# Air-cooled heat sink assembly for one disc thyristor

**Who needs it and why**
Builders of rectifiers, soft starters and furnace supplies buy disc thyristors loose. They need a ready unit that clamps, cools and connects one disc, and that their workshop can open to change the disc.

**Goals**
- Carry 800 A mean in half sines (1,260 A rms) on a 690 V, 50 Hz supply.
- Remove 1,100 W with the junction at 125 °C or less.
- Keep the clamp force even over the poles and steady through heating and cooling.

**The disc**
- Poles 47 mm across, flange 75 mm, height 26 mm; a centre hole in each pole, 3.5 mm across and 2 mm deep.
- Junction to poles: 0.021 K/W with both poles cooled, about twice that with one.
- Clamp force 21 to 24 kN. Other discs that customers fit need 10 to 34 kN.

**Cabinet**
- Air at up to 40 °C and 9 m/s ahead of the unit, in an insulating duct made to suit it; pressure drop 200 Pa at most.
- Room: 310 × 160 × 185 mm. Mass: 8 kg at most.
- The unit is an open, live part behind the cabinet's guard. Between the two poles' potentials: at least 8 mm through air and 14 mm over surfaces.

**Connections**
- Busbars 60 mm wide, each with two M12 bolts offset 25 mm both ways. Both arrive from the mounting side.
- Insulating panel: M8 screws in pairs 35 mm apart, needing 20 mm of thread.
- Gate and auxiliary cathode leads ending in M4 ring terminals.

**Business**
- 5,000 units a year.
- Middle of the market: cost matters, but not ahead of reliable clamping.
- Processes and suppliers are open.

The designer's answer:

**How much heat, and through which pole**

The junction may rise 85 K above the air with 1,100 W flowing, so I have 0.077 K/W in all. The disc takes 0.021 of that if both poles are cooled, which leaves 0.056 K/W for the heat sink.

Cooling one pole only would give a simpler unit with a single block of fins. But the disc's own resistance doubles and the fin area halves. With the 0.051 K/W that I estimate for two blocks, one block gives about 0.102 + 0.042 = 0.14 K/W, and a junction near 200 °C. So the disc sits between two finned blocks. Each also carries its pole's current, and both are live.

I make the two blocks identical and turn one over. One extrusion die then serves 10,000 pieces a year, and the busbar tabs come out staggered, side by side in plan and 51 mm apart in height, so each can be reached with a spanner.

**The profile**

Under the pole the metal has to be thick, to spread both heat and force. Further out there is less heat left to carry. A flat base 23 mm thick and 200 mm wide has a section of 4,600 mm². A 23 mm centre with two tapering diagonal arms needs about 3,400 mm². Over two 140 mm lengths the flat base costs nearly 1 kg more, which takes a 7 kg unit to the 8 kg limit. I choose the arms, which also carry fins on both faces.

Nine upright fins stand on each arm and flat ones point sideways. They taper 1.8° a side from 2 mm tips, with 0.9 mm corner radii, to suit the die. The wetted outline is about 2 m, so the two blocks offer roughly 0.55 m². A ribbed fin runs along each side of the disc. The ribs approach the other block most closely on the side away from the tabs: 26 − 2 × 7 = 12 mm.

The tab grows out of the same profile as a 12 mm rib. A bolted-on tab would save milling away the unused part of the flange, but it adds a joint carrying 1,260 A rms. Through a bolt hole the tab has (60 − 13) × 12 = 564 mm², or 2.2 A/mm². The M8 threads go into the rib's edge beside the tab.

**A clamp between two potentials**

Two M12 bolts pass either side of the disc and pull a steel bar down on the upper block. Half the pitch must exceed the flange radius plus the insulated bolt, 37.5 + 8.2 = 45.7 mm. It must also keep a 34 mm spot face inside the 140 mm length, so it cannot pass 53 mm. I set the pitch at 105 mm.

At 34 kN each bolt carries 17 kN, or 202 MPa on 84.3 mm², under a third of class 8.8's 640 MPa yield. The bar sees 17 kN × 52.5 mm = 890 N·m at its middle. A flat bar 13 mm deep would reach about 1,090 MPa there, with no margin even in hardened steel. A block 30 mm deep throughout would lift the nuts by 17 mm and push the bolt ends well out of the fins. So the bar is 13 mm deep at its ends and humped to 30 mm in the middle. The worst section is then the foot of the hump, at about 365 MPa. Forged 42CrMo4, hardened and tempered to a 750 MPa yield, takes twice that.

The bolts share the lower block's potential, so they need insulating only from the bar and the upper block. A loose tube with a flat insulating washer would leave about 5 mm of surface from the steel washer to the bar. I join them into one moulded cup and sleeve. From the steel washer the surface runs about 16 mm up the cup wall and over the rim. Through air, from a nut corner over the rim to the nearest fin, it is about 10 mm.

**Keeping the force central and steady**

If the bar pressed on a flat pad, nuts slightly out of level would throw the force to the pad's edge, 13 mm off the axis. Beyond about 6 mm, one side of a 47 mm pole starts to unload. A pad domed to 100 mm radius moves the force only 100 × 0.4/105 = 0.4 mm for nuts 0.4 mm out of level. The pad sits in a 3 mm recess that centres it and backs its whole underside.

For the springs I take bought discs, 31.5 × 16.3 × 2 mm, rated 6.1 kN each. Two nested give 24.4 kN over both bolts, which is too little; three give 36.6 kN and cover the range. One such pack is too stiff: 22 kN at 0.32 mm is 69 kN/mm. Some 42 mm of aluminium running 60 K hotter than the bolts grows 0.06 mm, which would add 4 kN. Two opposed packs halve that to 2 kN.

The springs go under the lower block, where its channel is empty. Under the nuts they would raise the bolt ends about 13 mm above the fins, through the duct. Hard washers take the discs' outer edges, and a spigot on the lower washer centres them.

**Making and assembling**

The blocks are extruded in 6063-T6, sawn, milled, drilled and anodised, with the seats and tab faces left bare. The bar is drop forged, with 7° of draft and only its working faces and holes machined. The insulator is injection moulded in BMC, a glass-filled thermoset. The pad and guide washers are turned, and the thrust washers stamped. Bolts, nuts, heavy washers, disc springs, pins, ring terminals and the disc are bought.

A spring pin goes into each seat, standing 1.3 mm proud in the pole's 2 mm hole. The bolts, threaded with washers and springs, pass up through the lower block. The disc follows, cathode down, with compound on both poles, and then its leads. The upper block is lowered with pad, bar and insulators in place. The sleeves enter the lower block 8 mm before the parts close, so they guide the upper pin towards its hole. Washers and nuts come last, tightened in alternate quarter turns under a measuring press.

**Check against the brief**

- **Junction, 125 °C:** to be tested. I estimate 0.051 K/W for the sink at 9 m/s, so 40 + 1,100 × 0.072 = 119 °C. Little is left for overload.
- **Pressure drop, 200 Pa:** to be tested; I estimate about 200 Pa, right at the limit, with the duct within 3 mm of the fins.
- **Current, 800 A mean:** at 2.2 A/mm² the tab adds under 10 W to the 1,100 W; the rating waits on the heat test.
- **Clamp range, 10 to 34 kN:** to be tested. The springs reach 34 kN at 0.52 mm of an allowed 0.56 mm a disc, but the insulators then carry a mean of 49 MPa, hot and for years, which needs a long load test. The lower block bends over the pole with 17 kN × 42.5 mm = 720 N·m; its middle 74 × 20 mm alone would see about 146 MPa, close to the 160 MPa yield of 6063-T6. The arms relieve it, but by how much must be worked out before release. The pad's contact peaks near 2,060 MPa and may leave a slight dimple in the bar. Yielding starts near 1.6 × 750 = 1,200 MPa, which even 10 kN exceeds, so both faces need hardening or the dome a larger radius.
- **Standard disc, 21 to 24 kN:** to be tested. Set to 22 kN cold, it rises to about 24 kN hot, right at the limit. The disc's own growth and the setting error have still to be added. The cold setting can drop by only 1 kN to make room, so softer springs may be needed.
- **Even force:** to be tested. The force stays within 0.4 mm of the axis for nuts level within 0.4 mm, and a whole turn out moves it 1.7 mm; how evenly it spreads over the pole is not yet measured.
- **Air gap, 8 mm:** met, about 10 mm at the cup rim. A disc only 22 mm high would bring the ribs to 8 mm.
- **Surface path, 14 mm:** met, about 16 mm.
- **Room:** met, 280 × 140 × 165 mm in 310 × 160 × 185 mm, with the bolt ends level with the fin tips; the leads, stowed for delivery, add 9 mm to the 140.
- **Mass, 8 kg:** met, about 7 kg.
- **Busbars, panel and leads:** met, with 60 mm tabs, two M12 clearance holes offset 25 mm both ways, M8 threads 35 mm apart and 20 mm deep, and M4 rings. Only one block may be fixed rigidly; the other needs a flexible link, which the buyer has yet to accept.
- **Changing the disc:** open. It can be done on a bench, but the bolts are not captive and nothing stops over-tightening; a retainer for the bolts and a stop that limits the springs' travel must be added. The force needs a press, or a feeler gauge between the spring packs, whose rim gap closes by 0.64 mm at 22 kN.
- **Cost:** not costed.

design.py (build123d, millimetres) builds the pieces and their assembly, and ends with product, the parts list, where each made piece names the folder of its shop programs. Its other words: joins: how the copies of a body hold; order: each copy with the way it comes from, and how far; stands: false if it is held, hung or bolted down; mounted: what a wall, door or bench holds; part_of: the larger machine; yearly: how many are made in a year; spec: the ratings, loads, sizes and flows of such a product; harnesses: wires and cables with their ends, holds and runs, cut to length.

FILE: design.py
"""Air-cooled heat sink assembly for one disc thyristor."""
from math import cos, radians, sin, tan

from build123d import *


# Finned half: z is counted from the device seat, the extrusion runs along y
WIDTH, LENGTH, HEIGHT = 200, 140, 69.5
BASE = 23  # seat to channel floor
SEAT_W = 84  # milled land, left bare, for poles up to 47; discs from 22 high keep 8 of air between the ribs
ARM_TOP_ANGLE, ARM_UNDER_ANGLE, ARM_FOOT, ARM_END = 35.5, 48, 37, 4
FIN_TIP, FIN_TAPER, FIN_SUNK, DIE_R = 2, 1.8, 2.5, 0.9
UPRIGHT_FINS = [(20.2, 66.5), (31, 57), (41.5, 68), (51.5, 61.5), (61, 68.5), (70, 64.5),
                (78.5, HEIGHT), (85.5, HEIGHT), (92, HEIGHT)]  # x and z of each tip
OUTER_FINS = [(WIDTH / 2, z) for z in (41, 49, 56, 62)]
FLAT_FINS = {1: [(94, 33)] + OUTER_FINS, -1: [(99, 12), (93, 22), (WIDTH / 2, 32)] + OUTER_FINS}
RIBBED_END = 98
RIBBED_FINS = {1: (-1, 2.5), -1: (-3.5, -1)}  # z of the ribbed face, z of the back at the tip
RIBBED_ROOTS = {1: [(56, 4.5), (48, 13.5)], -1: [(40, 4)]}  # where the back runs into the arm
RIBS, RIB_H, RIB_FOOT, RIB_ANGLE = 10, 3.5, 3.5, 80
TAB_L, TAB_W, TAB_T, TAB_Z = 80, 60, 12, 12.5  # both faces are left bare for the current
TAB_ROOT = WIDTH / 2
TAB_TIP = TAB_ROOT + TAB_L
BUS_D, BUS_END, BUS_SIDE, BUS_STEP = 13, 15, 17.5, 25
BUS_HOLES = [(TAB_TIP - BUS_END - i * BUS_STEP, -BUS_SIDE - i * BUS_STEP) for i in range(2)]
SENSE_D, SENSE_AT = 3, (TAB_ROOT + 20, -8)  # M3 for a snubber lead
MOUNT_D, MOUNT_Y, MOUNT_Z = 8, (17.5, 52.5), TAB_Z + TAB_T / 2  # M8-6H for the insulating panel
MOUNT_DEPTH, MOUNT_CORE, MOUNT_DRILLED = 20, 6.8, 24
BOLT_PITCH, BOLT_HOLE = 105, 17.5
BOLT_Y = (-BOLT_PITCH / 2, BOLT_PITCH / 2)
SPOT_D, SPOT_Z = 34, BASE - 0.5  # spot faces that seat and centre the thrust washers
BREAK = 0.5  # size of chamfers and small fillets

# Thyristor and its centring pins; the film of contact compound on each pole is not drawn
DISC_D, DISC_H, FLANGE_Z, FLANGE_T = 75, 26, 3, 1.2
POLE_D, CASE_D, SHED_D, SHED_T, SHED_PITCH = 47, 62, 67, 2.4, 4
TAG_R, TAG_W, TAG_T, TAG_Z, GATE_ANGLE, CATHODE_ANGLE = 43, 2.8, 0.8, 8.5, 25, 13
PIN_D, PIN_L, PIN_WALL, PIN_SLOT, PIN_PROUD = 3, 10, 0.6, 0.4, 1.3
PIN_DEPTH = PIN_L - PIN_PROUD
POLE_HOLE_D, POLE_HOLE_DEPTH = 3.5, 2  # the standard centre holes of a disc

# Pressure bar: z is counted from the forging's parting line
BAR_L, BAR_W, BAR_CORNER, BAR_UNDER, BAR_OVER = 135, 30, 4, 8, 5
BAR_DRAFT, BAR_R, BAR_STOCK = 7, 2, 1
SEAM_W, SEAM_T = 0.4, 1.2  # what trimming leaves of the flash
BAR_HOLE = 18
HUMP_Z, HUMP_TOP = 22, (14, 32)
HUMP_FOOT, HUMP_BLEND, CUP_SEAT_Y = (21, 64), 2, 35
PAD_D, PAD_H = 27.8, 9
PAD_DOME_R = 100  # nuts level within 0.4 keep the force within 0.4 of the axis
PAD_SEAT_D, PAD_SEAT_Z = 28, BASE - 3  # recess that centres the pad and backs its whole underside

# Insulator: cup and sleeve in one piece
CUP_D, CUP_H, CUP_WALL, CUP_DRAFT = 33.8, 23, 1.5, 1
SLEEVE_D, SLEEVE_DRAFT = 17.6, 0.5
CUP_FLOOR, SLEEVE_L, SLEEVE_BORE = 3, 76, 12.5
RELIEF_D = 20  # recess in the floor: the washer presses only where the bar backs it

# Bolt and springs: two opposed packs of three nested discs on each bolt, outer edges on hard washers.
# The clamp gives 10 kN at 0.14 of travel a disc and 34 kN at 0.52; 0.56 is allowed.
# It is set to 22 kN cold, which is the thyristor's 24 kN hot. The gap between the rims of the two packs
# then has closed by twice SPRING_TRAVEL: a feeler gauge checks the force from the channel's open ends.
MOST_CLAMP_FORCE = 34000
BOLT_D, BOLT_L = 12, 140  # class 8.8
HEX_AF, HEAD_H, HEAD_FILLET, NUT_H = 18, 7.5, 0.6, 10.8
WASHER_D, WASHER_BORE, WASHER_T = 30, 13, 6  # DIN 7349
SPRING_D, SPRING_BORE, SPRING_T, NESTED = 31.5, 16.3, 2, 3  # bore, thickness and count
SPRING_FREE_CONE, SPRING_TRAVEL = 0.75, 0.32
SPRING_CONE = SPRING_FREE_CONE - SPRING_TRAVEL
PACK_H = NESTED * SPRING_T + SPRING_CONE
THRUST_D, THRUST_BORE, THRUST_T = 33.5, 16.3, 3
GUIDE_D, GUIDE_T = 33, 6
SPIGOT_D, SPIGOT_L, GUIDE_BORE = 16, 15.5, 12.5
GUIDE_SINK_D = 14  # clears the fillet under an ISO 4017 M12 head, 13.7 across at most

# Heights in the assembly
Z_LOWER = HEIGHT
Z_UPPER = Z_LOWER + DISC_H
Z_PAD = Z_UPPER + PAD_SEAT_Z
Z_BAR = Z_PAD + PAD_H + BAR_UNDER
Z_CUP = Z_BAR + BAR_OVER
Z_THRUST = Z_LOWER - SPOT_Z - THRUST_T
Z_SPRINGS = Z_THRUST - PACK_H
Z_HEAD = Z_SPRINGS - PACK_H - GUIDE_T

# Control leads: stowed through a hole of the cathode tab for delivery, drawn out before the busbar goes on
LUG_D, LUG_HOLE, LUG_T, LUG_L = 7, 4.3, 0.6, 12  # ring terminals for M4
BARREL_D, BARREL_L, BOOT_D, BOOT_L = 3.2, 5, 3.8, 7
LUG_END = 15  # middle of the eye to the mouth of the sleeve
LUG_PLACES = [(98, -75, 17), (99, -75, 12.5)]
GATE_LEAD_L, CATHODE_LEAD_L, LEADS_APART = 253, 257, 2.4
LEAD_WAY = [(75, 24, 81), (105, 35, 81), (130, 41, 70), (BUS_HOLES[1][0], -BUS_HOLES[1][1], HEIGHT - MOUNT_Z),
            (149, 32, 27), (155, 0, 6), (148, -30, 4), (134, -56, 8)]

UP = (Align.CENTER, Align.CENTER, Align.MIN)
DOWN = (Align.CENTER, Align.CENTER, Align.MAX)


def arm_top(x):
    return x * tan(radians(ARM_TOP_ANGLE))


def arm_under(z):
    return ARM_FOOT + z / tan(radians(ARM_UNDER_ANGLE))


def fin_corners(free_length):
    """A tapered fin with its tip at the origin and its root toward -y."""
    length = free_length + FIN_SUNK
    root = FIN_TIP / 2 + length * tan(radians(FIN_TAPER))
    return (-root, -length), (root, -length), (FIN_TIP / 2, 0), (-FIN_TIP / 2, 0)


def wing(side):
    """One arm with its fins, drawn toward +x; side 1 carries the tab."""
    face, back = RIBBED_FINS[side]
    neck = HEIGHT - ARM_END
    with BuildSketch() as arm:
        Polygon((0, 0), (ARM_FOOT, 0), (arm_under(neck), neck), (WIDTH / 2, neck), (WIDTH / 2, HEIGHT),
                (HEIGHT / arm_top(1), HEIGHT), align=None)
        Rectangle(UPRIGHT_FINS[0][0], BASE, align=Align.MIN)
        for x, z in UPRIGHT_FINS:
            with Locations((x, z)):
                Polygon(*fin_corners(z - arm_top(x)), align=None)
        for x, z in FLAT_FINS[side]:
            with Locations(Pos(x, z) * Rot(Z=-90)):
                Polygon(*fin_corners(x - arm_under(z)), align=None)
        Polygon((ARM_FOOT, 0), (SEAT_W / 2, 0), (SEAT_W / 2, face), (RIBBED_END, face), (RIBBED_END, back),
                *RIBBED_ROOTS[side], align=None)
        with Locations(((SEAT_W / 2 + RIBBED_END) / 2, face - RIB_H / 2)):
            with GridLocations((RIBBED_END - SEAT_W / 2 - RIB_FOOT) / (RIBS - 1), 0, RIBS, 1):
                Trapezoid(RIB_FOOT, RIB_H, RIB_ANGLE, rotation=180)
        if side == 1:
            with Locations((ARM_FOOT, TAB_Z)):
                Rectangle(TAB_TIP - ARM_FOOT, TAB_T, align=Align.MIN)
        square = (0, SEAT_W / 2, TAB_TIP)
        fillet([v for v in arm.vertices() if round(v.X, 3) not in square], DIE_R)
    return arm.sketch


def profile():
    tab_side, plain_side = wing(1), wing(-1)
    with BuildSketch() as section:
        add(plain_side)
        mirror(about=Plane.YZ, mode=Mode.REPLACE)
        add(tab_side)
    return section.sketch


def make_half():
    section = profile()
    with BuildPart() as half:
        with BuildSketch(Plane.XZ):
            add(section)
        extrude(amount=LENGTH / 2, both=True)
        with BuildSketch(Plane.XY.offset(TAB_Z)):  # the flange is cut back on both sides of the tab
            with Locations((TAB_ROOT, 0)):
                Rectangle(TAB_L, LENGTH, align=(Align.MIN, Align.CENTER))
                Rectangle(TAB_L, TAB_W, align=(Align.MIN, Align.MAX), mode=Mode.SUBTRACT)
        extrude(amount=TAB_T, mode=Mode.SUBTRACT)
        for z, turn in ((TAB_Z, 180), (TAB_Z + TAB_T, 0)):
            with Locations([Pos(x, y, z) * Rot(X=turn) for x, y in BUS_HOLES]):
                CounterSinkHole(BUS_D / 2, BUS_D / 2 + BREAK, TAB_T, 90)
        with Locations(SENSE_AT):
            Hole(SENSE_D / 2)
        with Locations([Pos(0, y) * Rot(X=180) for y in BOLT_Y]):
            CounterSinkHole(BOLT_HOLE / 2, BOLT_HOLE / 2 + BREAK, BASE, 90)
        with Locations([(0, y, SPOT_Z) for y in BOLT_Y]):
            Cylinder(SPOT_D / 2, THRUST_T, align=UP, mode=Mode.SUBTRACT)
            CounterSinkHole(BOLT_HOLE / 2, BOLT_HOLE / 2 + BREAK, BASE, 90)
        with Locations([Pos(TAB_ROOT, y, MOUNT_Z) * Rot(Y=90) for y in MOUNT_Y]):
            CounterSinkHole(MOUNT_D / 2, (MOUNT_D + BREAK) / 2, MOUNT_DEPTH, 90)
            Hole(MOUNT_CORE / 2, MOUNT_DRILLED)
        with Locations(Rot(X=180)):
            CounterSinkHole(PIN_D / 2, PIN_D / 2 + BREAK, PIN_DEPTH, 90)
        with Locations((0, 0, BASE)):
            Hole(PAD_SEAT_D / 2, BASE - PAD_SEAT_Z)
        chamfer(half.edges(Select.LAST).sort_by(Axis.Z)[-1], BREAK)
    return half.part


def bar_forging():
    top = BAR_OVER + BAR_STOCK
    with BuildPart() as forging:
        for amount in (top, -BAR_UNDER - BAR_STOCK):
            with BuildSketch():
                RectangleRounded(BAR_W, BAR_L, BAR_CORNER)
            extrude(amount=amount, taper=BAR_DRAFT)
        levels = forging.edges().group_by(Axis.Z)
        fillet(levels[0] + levels[-1], BAR_R)
        for z, size in ((top, HUMP_FOOT), (HUMP_Z, HUMP_TOP)):
            with BuildSketch(Plane.XY.offset(z)):
                RectangleRounded(*size, BAR_CORNER)
        loft()
        fillet(forging.edges().group_by(Axis.Z)[-1], BAR_R)
        shoulder = forging.faces().filter_by(Plane.XY).sort_by(Axis.Z)[-2]
        fillet(shoulder.inner_wires()[0].edges(), HUMP_BLEND)
        with BuildSketch():
            RectangleRounded(BAR_W + 2 * SEAM_W, BAR_L + 2 * SEAM_W, BAR_CORNER + SEAM_W)
        extrude(amount=SEAM_T / 2, both=True)
    return forging.part


def make_bar():
    forging = bar_forging()
    with BuildPart() as bar:
        add(forging)
        split(bisect_by=Plane.XY.offset(-BAR_UNDER))  # flat underside for the pivot
        with BuildSketch(Plane.XY.offset(BAR_OVER)):  # flat seats for the cups
            Rectangle(BAR_W, BAR_L)
            Rectangle(BAR_W, 2 * CUP_SEAT_Y, mode=Mode.SUBTRACT)
        extrude(amount=HUMP_Z, mode=Mode.SUBTRACT)
        with Locations([(0, y, BAR_OVER) for y in BOLT_Y]):
            CounterSinkHole(BAR_HOLE / 2, BAR_HOLE / 2 + BREAK, counter_sink_angle=90)
    return bar.part


def make_pad():
    """Domed pivot: the upper half tilts under the bar until it lies flat on the pole."""
    with BuildPart() as pad:
        Cylinder(PAD_D / 2, 2 * PAD_H, align=UP)
        with Locations((0, 0, PAD_H - PAD_DOME_R)):
            Sphere(PAD_DOME_R, mode=Mode.INTERSECT)
        chamfer(pad.edges().sort_by(Axis.Z)[0], BREAK)
    return pad.part


def make_insulator():
    with BuildPart() as insulator:
        with BuildSketch():
            Circle(CUP_D / 2)
        extrude(amount=CUP_H, taper=-CUP_DRAFT)
        fillet(insulator.edges().sort_by(Axis.Z)[0], CUP_WALL)
        with BuildSketch(Plane.XY.offset(CUP_FLOOR)):
            Circle(CUP_D / 2 - CUP_WALL)
        extrude(amount=CUP_H, taper=-CUP_DRAFT, mode=Mode.SUBTRACT)
        fillet(insulator.edges().filter_by_position(Axis.Z, CUP_FLOOR - 0.1, CUP_FLOOR + 0.1), BREAK)
        with BuildSketch():
            Circle(SLEEVE_D / 2)
        extrude(amount=-SLEEVE_L, taper=SLEEVE_DRAFT)
        fillet(insulator.edges().filter_by_position(Axis.Z, -0.1, 0.1).sort_by(SortBy.LENGTH)[0], BREAK)
        chamfer(insulator.edges().sort_by(Axis.Z)[0], BREAK)
        with BuildSketch(Plane.XY.offset(-SLEEVE_L)):
            Circle(SLEEVE_BORE / 2)
        extrude(amount=SLEEVE_L + CUP_FLOOR, taper=-SLEEVE_DRAFT, mode=Mode.SUBTRACT)
        with BuildSketch(Plane.XY.offset(CUP_FLOOR)):
            Circle(RELIEF_D / 2)
        extrude(amount=-BREAK, taper=45, mode=Mode.SUBTRACT)
    return insulator.part


def make_guide():
    """Thick washer under the bolt head, with a spigot that centres the discs."""
    with BuildPart() as guide:
        Cylinder(GUIDE_D / 2, GUIDE_T, align=UP)
        Cylinder(SPIGOT_D / 2, GUIDE_T + SPIGOT_L, align=UP)
        ends = guide.edges().sort_by(Axis.Z)
        chamfer([ends[0], ends[-1]], BREAK)
        with Locations(Rot(X=180)):
            CounterSinkHole(GUIDE_BORE / 2, GUIDE_SINK_D / 2, counter_sink_angle=90)
    return guide.part


def make_thrust_washer():
    with BuildPart() as washer:
        Cylinder(THRUST_D / 2, THRUST_T, align=UP)
        Hole(THRUST_BORE / 2)
    return washer.part


def make_washer():
    """Thick and hard, so that it bridges the recess in the cup's floor."""
    with BuildPart() as washer:
        Cylinder(WASHER_D / 2, WASHER_T, align=UP)
        chamfer(washer.edges().filter_by(GeomType.CIRCLE), BREAK)
        Hole(WASHER_BORE / 2)
    return washer.part


def make_spring():
    """Drawn as loaded, SPRING_TRAVEL flatter than free."""
    with BuildPart() as disc:
        with BuildSketch(Plane.XZ):
            Polygon((SPRING_D / 2, 0), (SPRING_D / 2, SPRING_T), (SPRING_BORE / 2, SPRING_T + SPRING_CONE),
                    (SPRING_BORE / 2, SPRING_CONE), align=None)
        revolve(axis=Axis.Z)
    return disc.part


def hexagon(height):
    with BuildPart() as blank:
        Cylinder(0.6 * HEX_AF, height, align=UP)
        chamfer(blank.edges().filter_by(GeomType.CIRCLE), 0.11 * HEX_AF)
        with BuildSketch():
            RegularPolygon(HEX_AF / 2, 6, major_radius=False)
        extrude(amount=height, mode=Mode.INTERSECT)
    return blank.part


def make_bolt():
    head = hexagon(HEAD_H)
    with BuildPart() as bolt:
        add(head)
        Cylinder(BOLT_D / 2, BOLT_L, align=DOWN)
        chamfer(bolt.edges().sort_by(Axis.Z)[0], 1)
        under_head = bolt.faces().filter_by(Plane.XY).sort_by(Axis.Z)[1]
        fillet(under_head.inner_wires()[0].edges(), HEAD_FILLET)
    return bolt.part


def make_nut():
    blank = hexagon(NUT_H)
    with BuildPart() as nut:
        add(blank)
        Hole(BOLT_D / 2)
    return nut.part


def make_pin():
    """Drawn closed up, and driven home on the flat floor of its hole."""
    with BuildPart() as pin:
        Cylinder(PIN_D / 2, PIN_L, align=DOWN)
        chamfer(pin.edges().filter_by(GeomType.CIRCLE), PIN_WALL / 2)
        Hole(PIN_D / 2 - PIN_WALL)
        Box(PIN_SLOT, PIN_D, PIN_L, align=(Align.CENTER, Align.MAX, Align.MAX), mode=Mode.SUBTRACT)
    return pin.part


def make_thyristor():
    """Cathode on z = 0; the gate tag leaves the ceramic, the auxiliary cathode tag the flange."""
    inward, overhang = (Align.MAX, Align.CENTER, Align.CENTER), TAG_R - DISC_D / 2 + 2 * TAG_T
    with BuildPart() as disc:
        Cylinder(POLE_D / 2, DISC_H, align=UP)
        with Locations((0, 0, FLANGE_Z)):
            Cylinder(CASE_D / 2, DISC_H - 2 * FLANGE_Z, align=UP)
            Cylinder(DISC_D / 2, FLANGE_T, align=UP)
        with BuildSketch(Plane.XZ):
            with Locations([(CASE_D / 2, TAG_Z + i * SHED_PITCH) for i in (1, 2, 3)]):
                SlotOverall(SHED_D - CASE_D, SHED_T)
        revolve(axis=Axis.Z)
        with Locations(Rot(Z=GATE_ANGLE) * Pos(TAG_R, 0, TAG_Z)):
            Box(TAG_R, TAG_W, TAG_T, align=inward)
        with Locations(Rot(Z=CATHODE_ANGLE) * Pos(TAG_R, 0, TAG_Z)):
            Box(overhang, TAG_W, TAG_T, align=inward)
            with Locations((TAG_T / 2 - overhang, 0)):
                Box(TAG_T, TAG_W, TAG_Z - FLANGE_Z, align=DOWN)
        with Locations((0, 0, 0), (0, 0, DISC_H)):
            Hole(POLE_HOLE_D / 2, POLE_HOLE_DEPTH)
    return disc.part


def make_lug():
    with BuildPart() as lug:
        with BuildSketch():
            Circle(LUG_D / 2)
            Rectangle(LUG_L - BARREL_L + LUG_T, BARREL_D - LUG_T, align=(Align.MIN, Align.CENTER))
            Circle(LUG_HOLE / 2, mode=Mode.SUBTRACT)
        extrude(amount=LUG_T)
        for end, outside, length in ((LUG_L, BARREL_D, BARREL_L), (LUG_END, BOOT_D, BOOT_L)):  # barrel and its sleeve
            with BuildSketch(Plane.YZ.offset(end)):
                with Locations((0, BARREL_D / 2)):
                    Circle(outside / 2)
                    Circle(BARREL_D / 2 - LUG_T, mode=Mode.SUBTRACT)
            extrude(amount=-length)
    return lug.part


if __name__ == "__main__":
    half, bar, pad, insulator = make_half(), make_bar(), make_pad(), make_insulator()
    guide, thrust_washer, spring, washer = make_guide(), make_thrust_washer(), make_spring(), make_washer()
    bolt, nut, pin, thyristor, lug = make_bolt(), make_nut(), make_pin(), make_thyristor(), make_lug()
    pack = [Pos(Z=i * SPRING_T - PACK_H) for i in range(NESTED)]
    stack = pack + [Rot(X=180) * place for place in reversed(pack)]
    assembly = Compound(children=[
        Location((0, 0, Z_LOWER), (180, 0, 0)) * half,  # Finned half-1
        Location((0, 0, Z_UPPER)) * half,  # Finned half-2
        Location((0, 0, Z_LOWER)) * thyristor,  # Thyristor-1
        Location((0, 0, Z_LOWER + PIN_PROUD)) * pin,  # Centring pin-1
        Location((0, 0, Z_UPPER - PIN_PROUD), (180, 0, 0)) * pin,  # Centring pin-2
        Location((0, 0, Z_PAD)) * pad,  # Pivot pad-1
        Location((0, 0, Z_BAR)) * bar,  # Pressure bar-1
        *[Location((0, y, Z_CUP)) * insulator for y in BOLT_Y],  # Insulator
        *[Location((0, y, Z_CUP + CUP_FLOOR)) * washer for y in BOLT_Y],  # Washer
        *[Location((0, y, Z_CUP + CUP_FLOOR + WASHER_T)) * nut for y in BOLT_Y],  # Nut
        *[Location((0, y, Z_HEAD), (180, 0, 0)) * bolt for y in BOLT_Y],  # Bolt
        *[Location((0, y, Z_HEAD)) * guide for y in BOLT_Y],  # Guide washer
        *[Location((0, y, Z_SPRINGS)) * place * spring for y in BOLT_Y for place in stack],  # Disc spring
        *[Location((0, y, Z_THRUST)) * thrust_washer for y in BOLT_Y],  # Thrust washer
        *[Location(place) * lug for place in LUG_PLACES],  # Ring terminal
    ])


def put(*copies, travel, way=1):
    return {"put": list(copies), "from": [0, 0, way], "travel": travel}


def sprung_bolt(n):
    discs = [f"Disc spring-{2 * NESTED * (n - 1) + i + 1}" for i in range(2 * NESTED)]
    threaded_on = [f"Guide washer-{n}", *discs, f"Thrust washer-{n}"]
    return {"group": f"bolt {n}", "steps": [{"put": [f"Bolt-{n}"]}] + [put(c, travel=BOLT_L + 5) for c in threaded_on]}


def lead(n, net, colour, angle, aside, length):
    out = [cos(radians(angle)), sin(radians(angle)), 0]
    terminal = f"Ring terminal-{n}"
    lug_x, lug_y, lug_z = LUG_PLACES[n - 1]
    way = [[x + aside, y - aside, z] for x, y, z in LEAD_WAY]
    return {"name": f"{net} lead",
            "ends": {"tag": {"on": "Thyristor-1", "by": f"spade {TAG_W}", "out": out,
                             "at": [TAG_R * out[0], TAG_R * out[1], Z_LOWER + TAG_Z]},
                     "lug": {"on": terminal, "drawn": terminal, "by": "ring M4", "out": [1, 0, 0],
                             "at": [lug_x + LUG_END, lug_y, lug_z + BARREL_D / 2]}},
            "after": terminal,
            "runs": [["tag", length, *way, "lug"]],
            "wires": [[net, "tag.1", "lug.1", f"0.5 mm2 silicone 1000 V {colour}", 0.3]]}


product = {
    "name": "Air-cooled disc thyristor heat sink assembly",
    "yearly": 5000,
    "part_of": "forced-air rectifier cabinet",
    "stands": False,
    "mounted": ["Finned half-1"],  # on stand-offs, so that the other half floats clear; that one takes a flexible link
    "pieces": {
        "Finned half": {"folder": "half", "material": "aluminium 6063-T6", "finish": "anodised aluminium"},
        "Pressure bar": {"folder": "bar", "material": "alloy steel 42CrMo4", "finish": "zinc steel"},
        "Pivot pad": {"folder": "pad", "material": "alloy steel 42CrMo4", "finish": "zinc steel"},
        "Insulator": {"folder": "insulator", "material": "BMC", "finish": "#f2c500 plastic"},
        "Guide washer": {"folder": "guide", "material": "alloy steel 42CrMo4", "finish": "zinc steel"},
        "Thrust washer": {"folder": "thrust_washer", "material": "steel C45", "finish": "blackened steel"},
        "Washer": {"bought": "heavy washer DIN 7349 for M12, 13 x 30 x 6, 300 HV",
                   "material": "hardened steel", "finish": "zinc steel", "grams": 27},
        "Thyristor": {"bought": "disc thyristor 47 pole, 2200 V 1500 A, with gate and cathode tags",
                      "material": "copper and ceramic", "finish": "white", "grams": 499},
        "Disc spring": {"bought": "disc spring 31.5 x 16.3 x 2, free height 2.75, 6100 N, drawn preloaded",
                        "material": "spring steel 51CrV4", "finish": "blackened steel", "grams": 9},
        "Centring pin": {"bought": "slotted spring pin ISO 8752 3 x 10, heavy duty, 6.32 kN",
                         "material": "spring steel", "finish": "oiled spring steel", "grams": 0.3},
        "Bolt": {"bought": f"ISO4017 M{BOLT_D}x{BOLT_L}", "finish": "zinc steel"},
        "Nut": {"bought": f"ISO4032 M{BOLT_D}", "finish": "zinc steel"},
        "Ring terminal": {"bought": "crimp ring terminal M4, clear sleeve, 0.5 mm2", "material": "copper, tinned",
                          "finish": "tin", "grams": 0.4},
    },
    "joins": [[f"Centring pin-{n}", f"Finned half-{n}", "press"] for n in (1, 2)],
    "harnesses": [lead(1, "Gate", "white", GATE_ANGLE, -LEADS_APART / 2, GATE_LEAD_L),
                  lead(2, "Cathode", "red", CATHODE_ANGLE, LEADS_APART / 2, CATHODE_LEAD_L)],
    "order": [
        {"put": ["Finned half-1"]},
        put("Centring pin-1", travel=20),
        # two sockets in the press fixture hold the bolt heads up and against turning
        sprung_bolt(1), put("@bolt 1", travel=170, way=-1),
        sprung_bolt(2), put("@bolt 2", travel=170, way=-1),
        put("Thyristor-1", travel=100),
        {"put": ["Ring terminal-1", "Ring terminal-2"], "from": [0, -1, 0], "travel": 20},
        {"group": "upper half", "steps": [
            {"put": ["Finned half-2"]},
            put("Centring pin-2", travel=20, way=-1),
            put("Pivot pad-1", travel=55),
            put("Pressure bar-1", travel=45),
            put("Insulator-1", "Insulator-2", travel=110)]},
        put("@upper half", travel=110),  # the sleeves enter the lower half first and lead the pin to the pole's hole
        put("Washer-1", "Washer-2", travel=30),
        # tightened in turn under a measuring press, both mounting faces against its fence; preload keeps them set
        put("Nut-1", "Nut-2", travel=30),
    ],
    "spec": {
        "size": [WIDTH + TAB_L, None, 2 * HEIGHT + DISC_H], "grams": 7000,
        # Amps are the mean of half sines. The cabinet has the fuse, guard, fan and an insulating duct within 3 of
        # the fins, which takes 0.32 m3/s at 40 C at most: 9 m/s ahead of the sink, 19 between the fins, 200 Pa.
        # Sink 0.051 K/W and thyristor 0.021 K/W then hold the junction at 120 C.
        "volts": 690, "amps": 800, "hz": 50, "ka": 18, "watts_lost": 1100, "cooling": "AF", "ip": 0,
        # the clamp force closes through the bolts and does not reach the mounting
        "loads": [{"on": "Pressure bar-1", "newtons": MOST_CLAMP_FORCE / 2, "way": [0, 0, -1], "at": [0, y, Z_CUP]}
                  for y in BOLT_Y],
        "mates": [["Finned half-1", "M8"], ["Finned half-2", "M8"],
                  *[["Finned half-1", "lug M12", [x, -y, Z_LOWER - TAB_Z - TAB_T], [0, 0, -1]] for x, y in BUS_HOLES],
                  *[["Finned half-2", "lug M12", [x, y, Z_UPPER + TAB_Z + TAB_T], [0, 0, 1]] for x, y in BUS_HOLES]],
    },
}
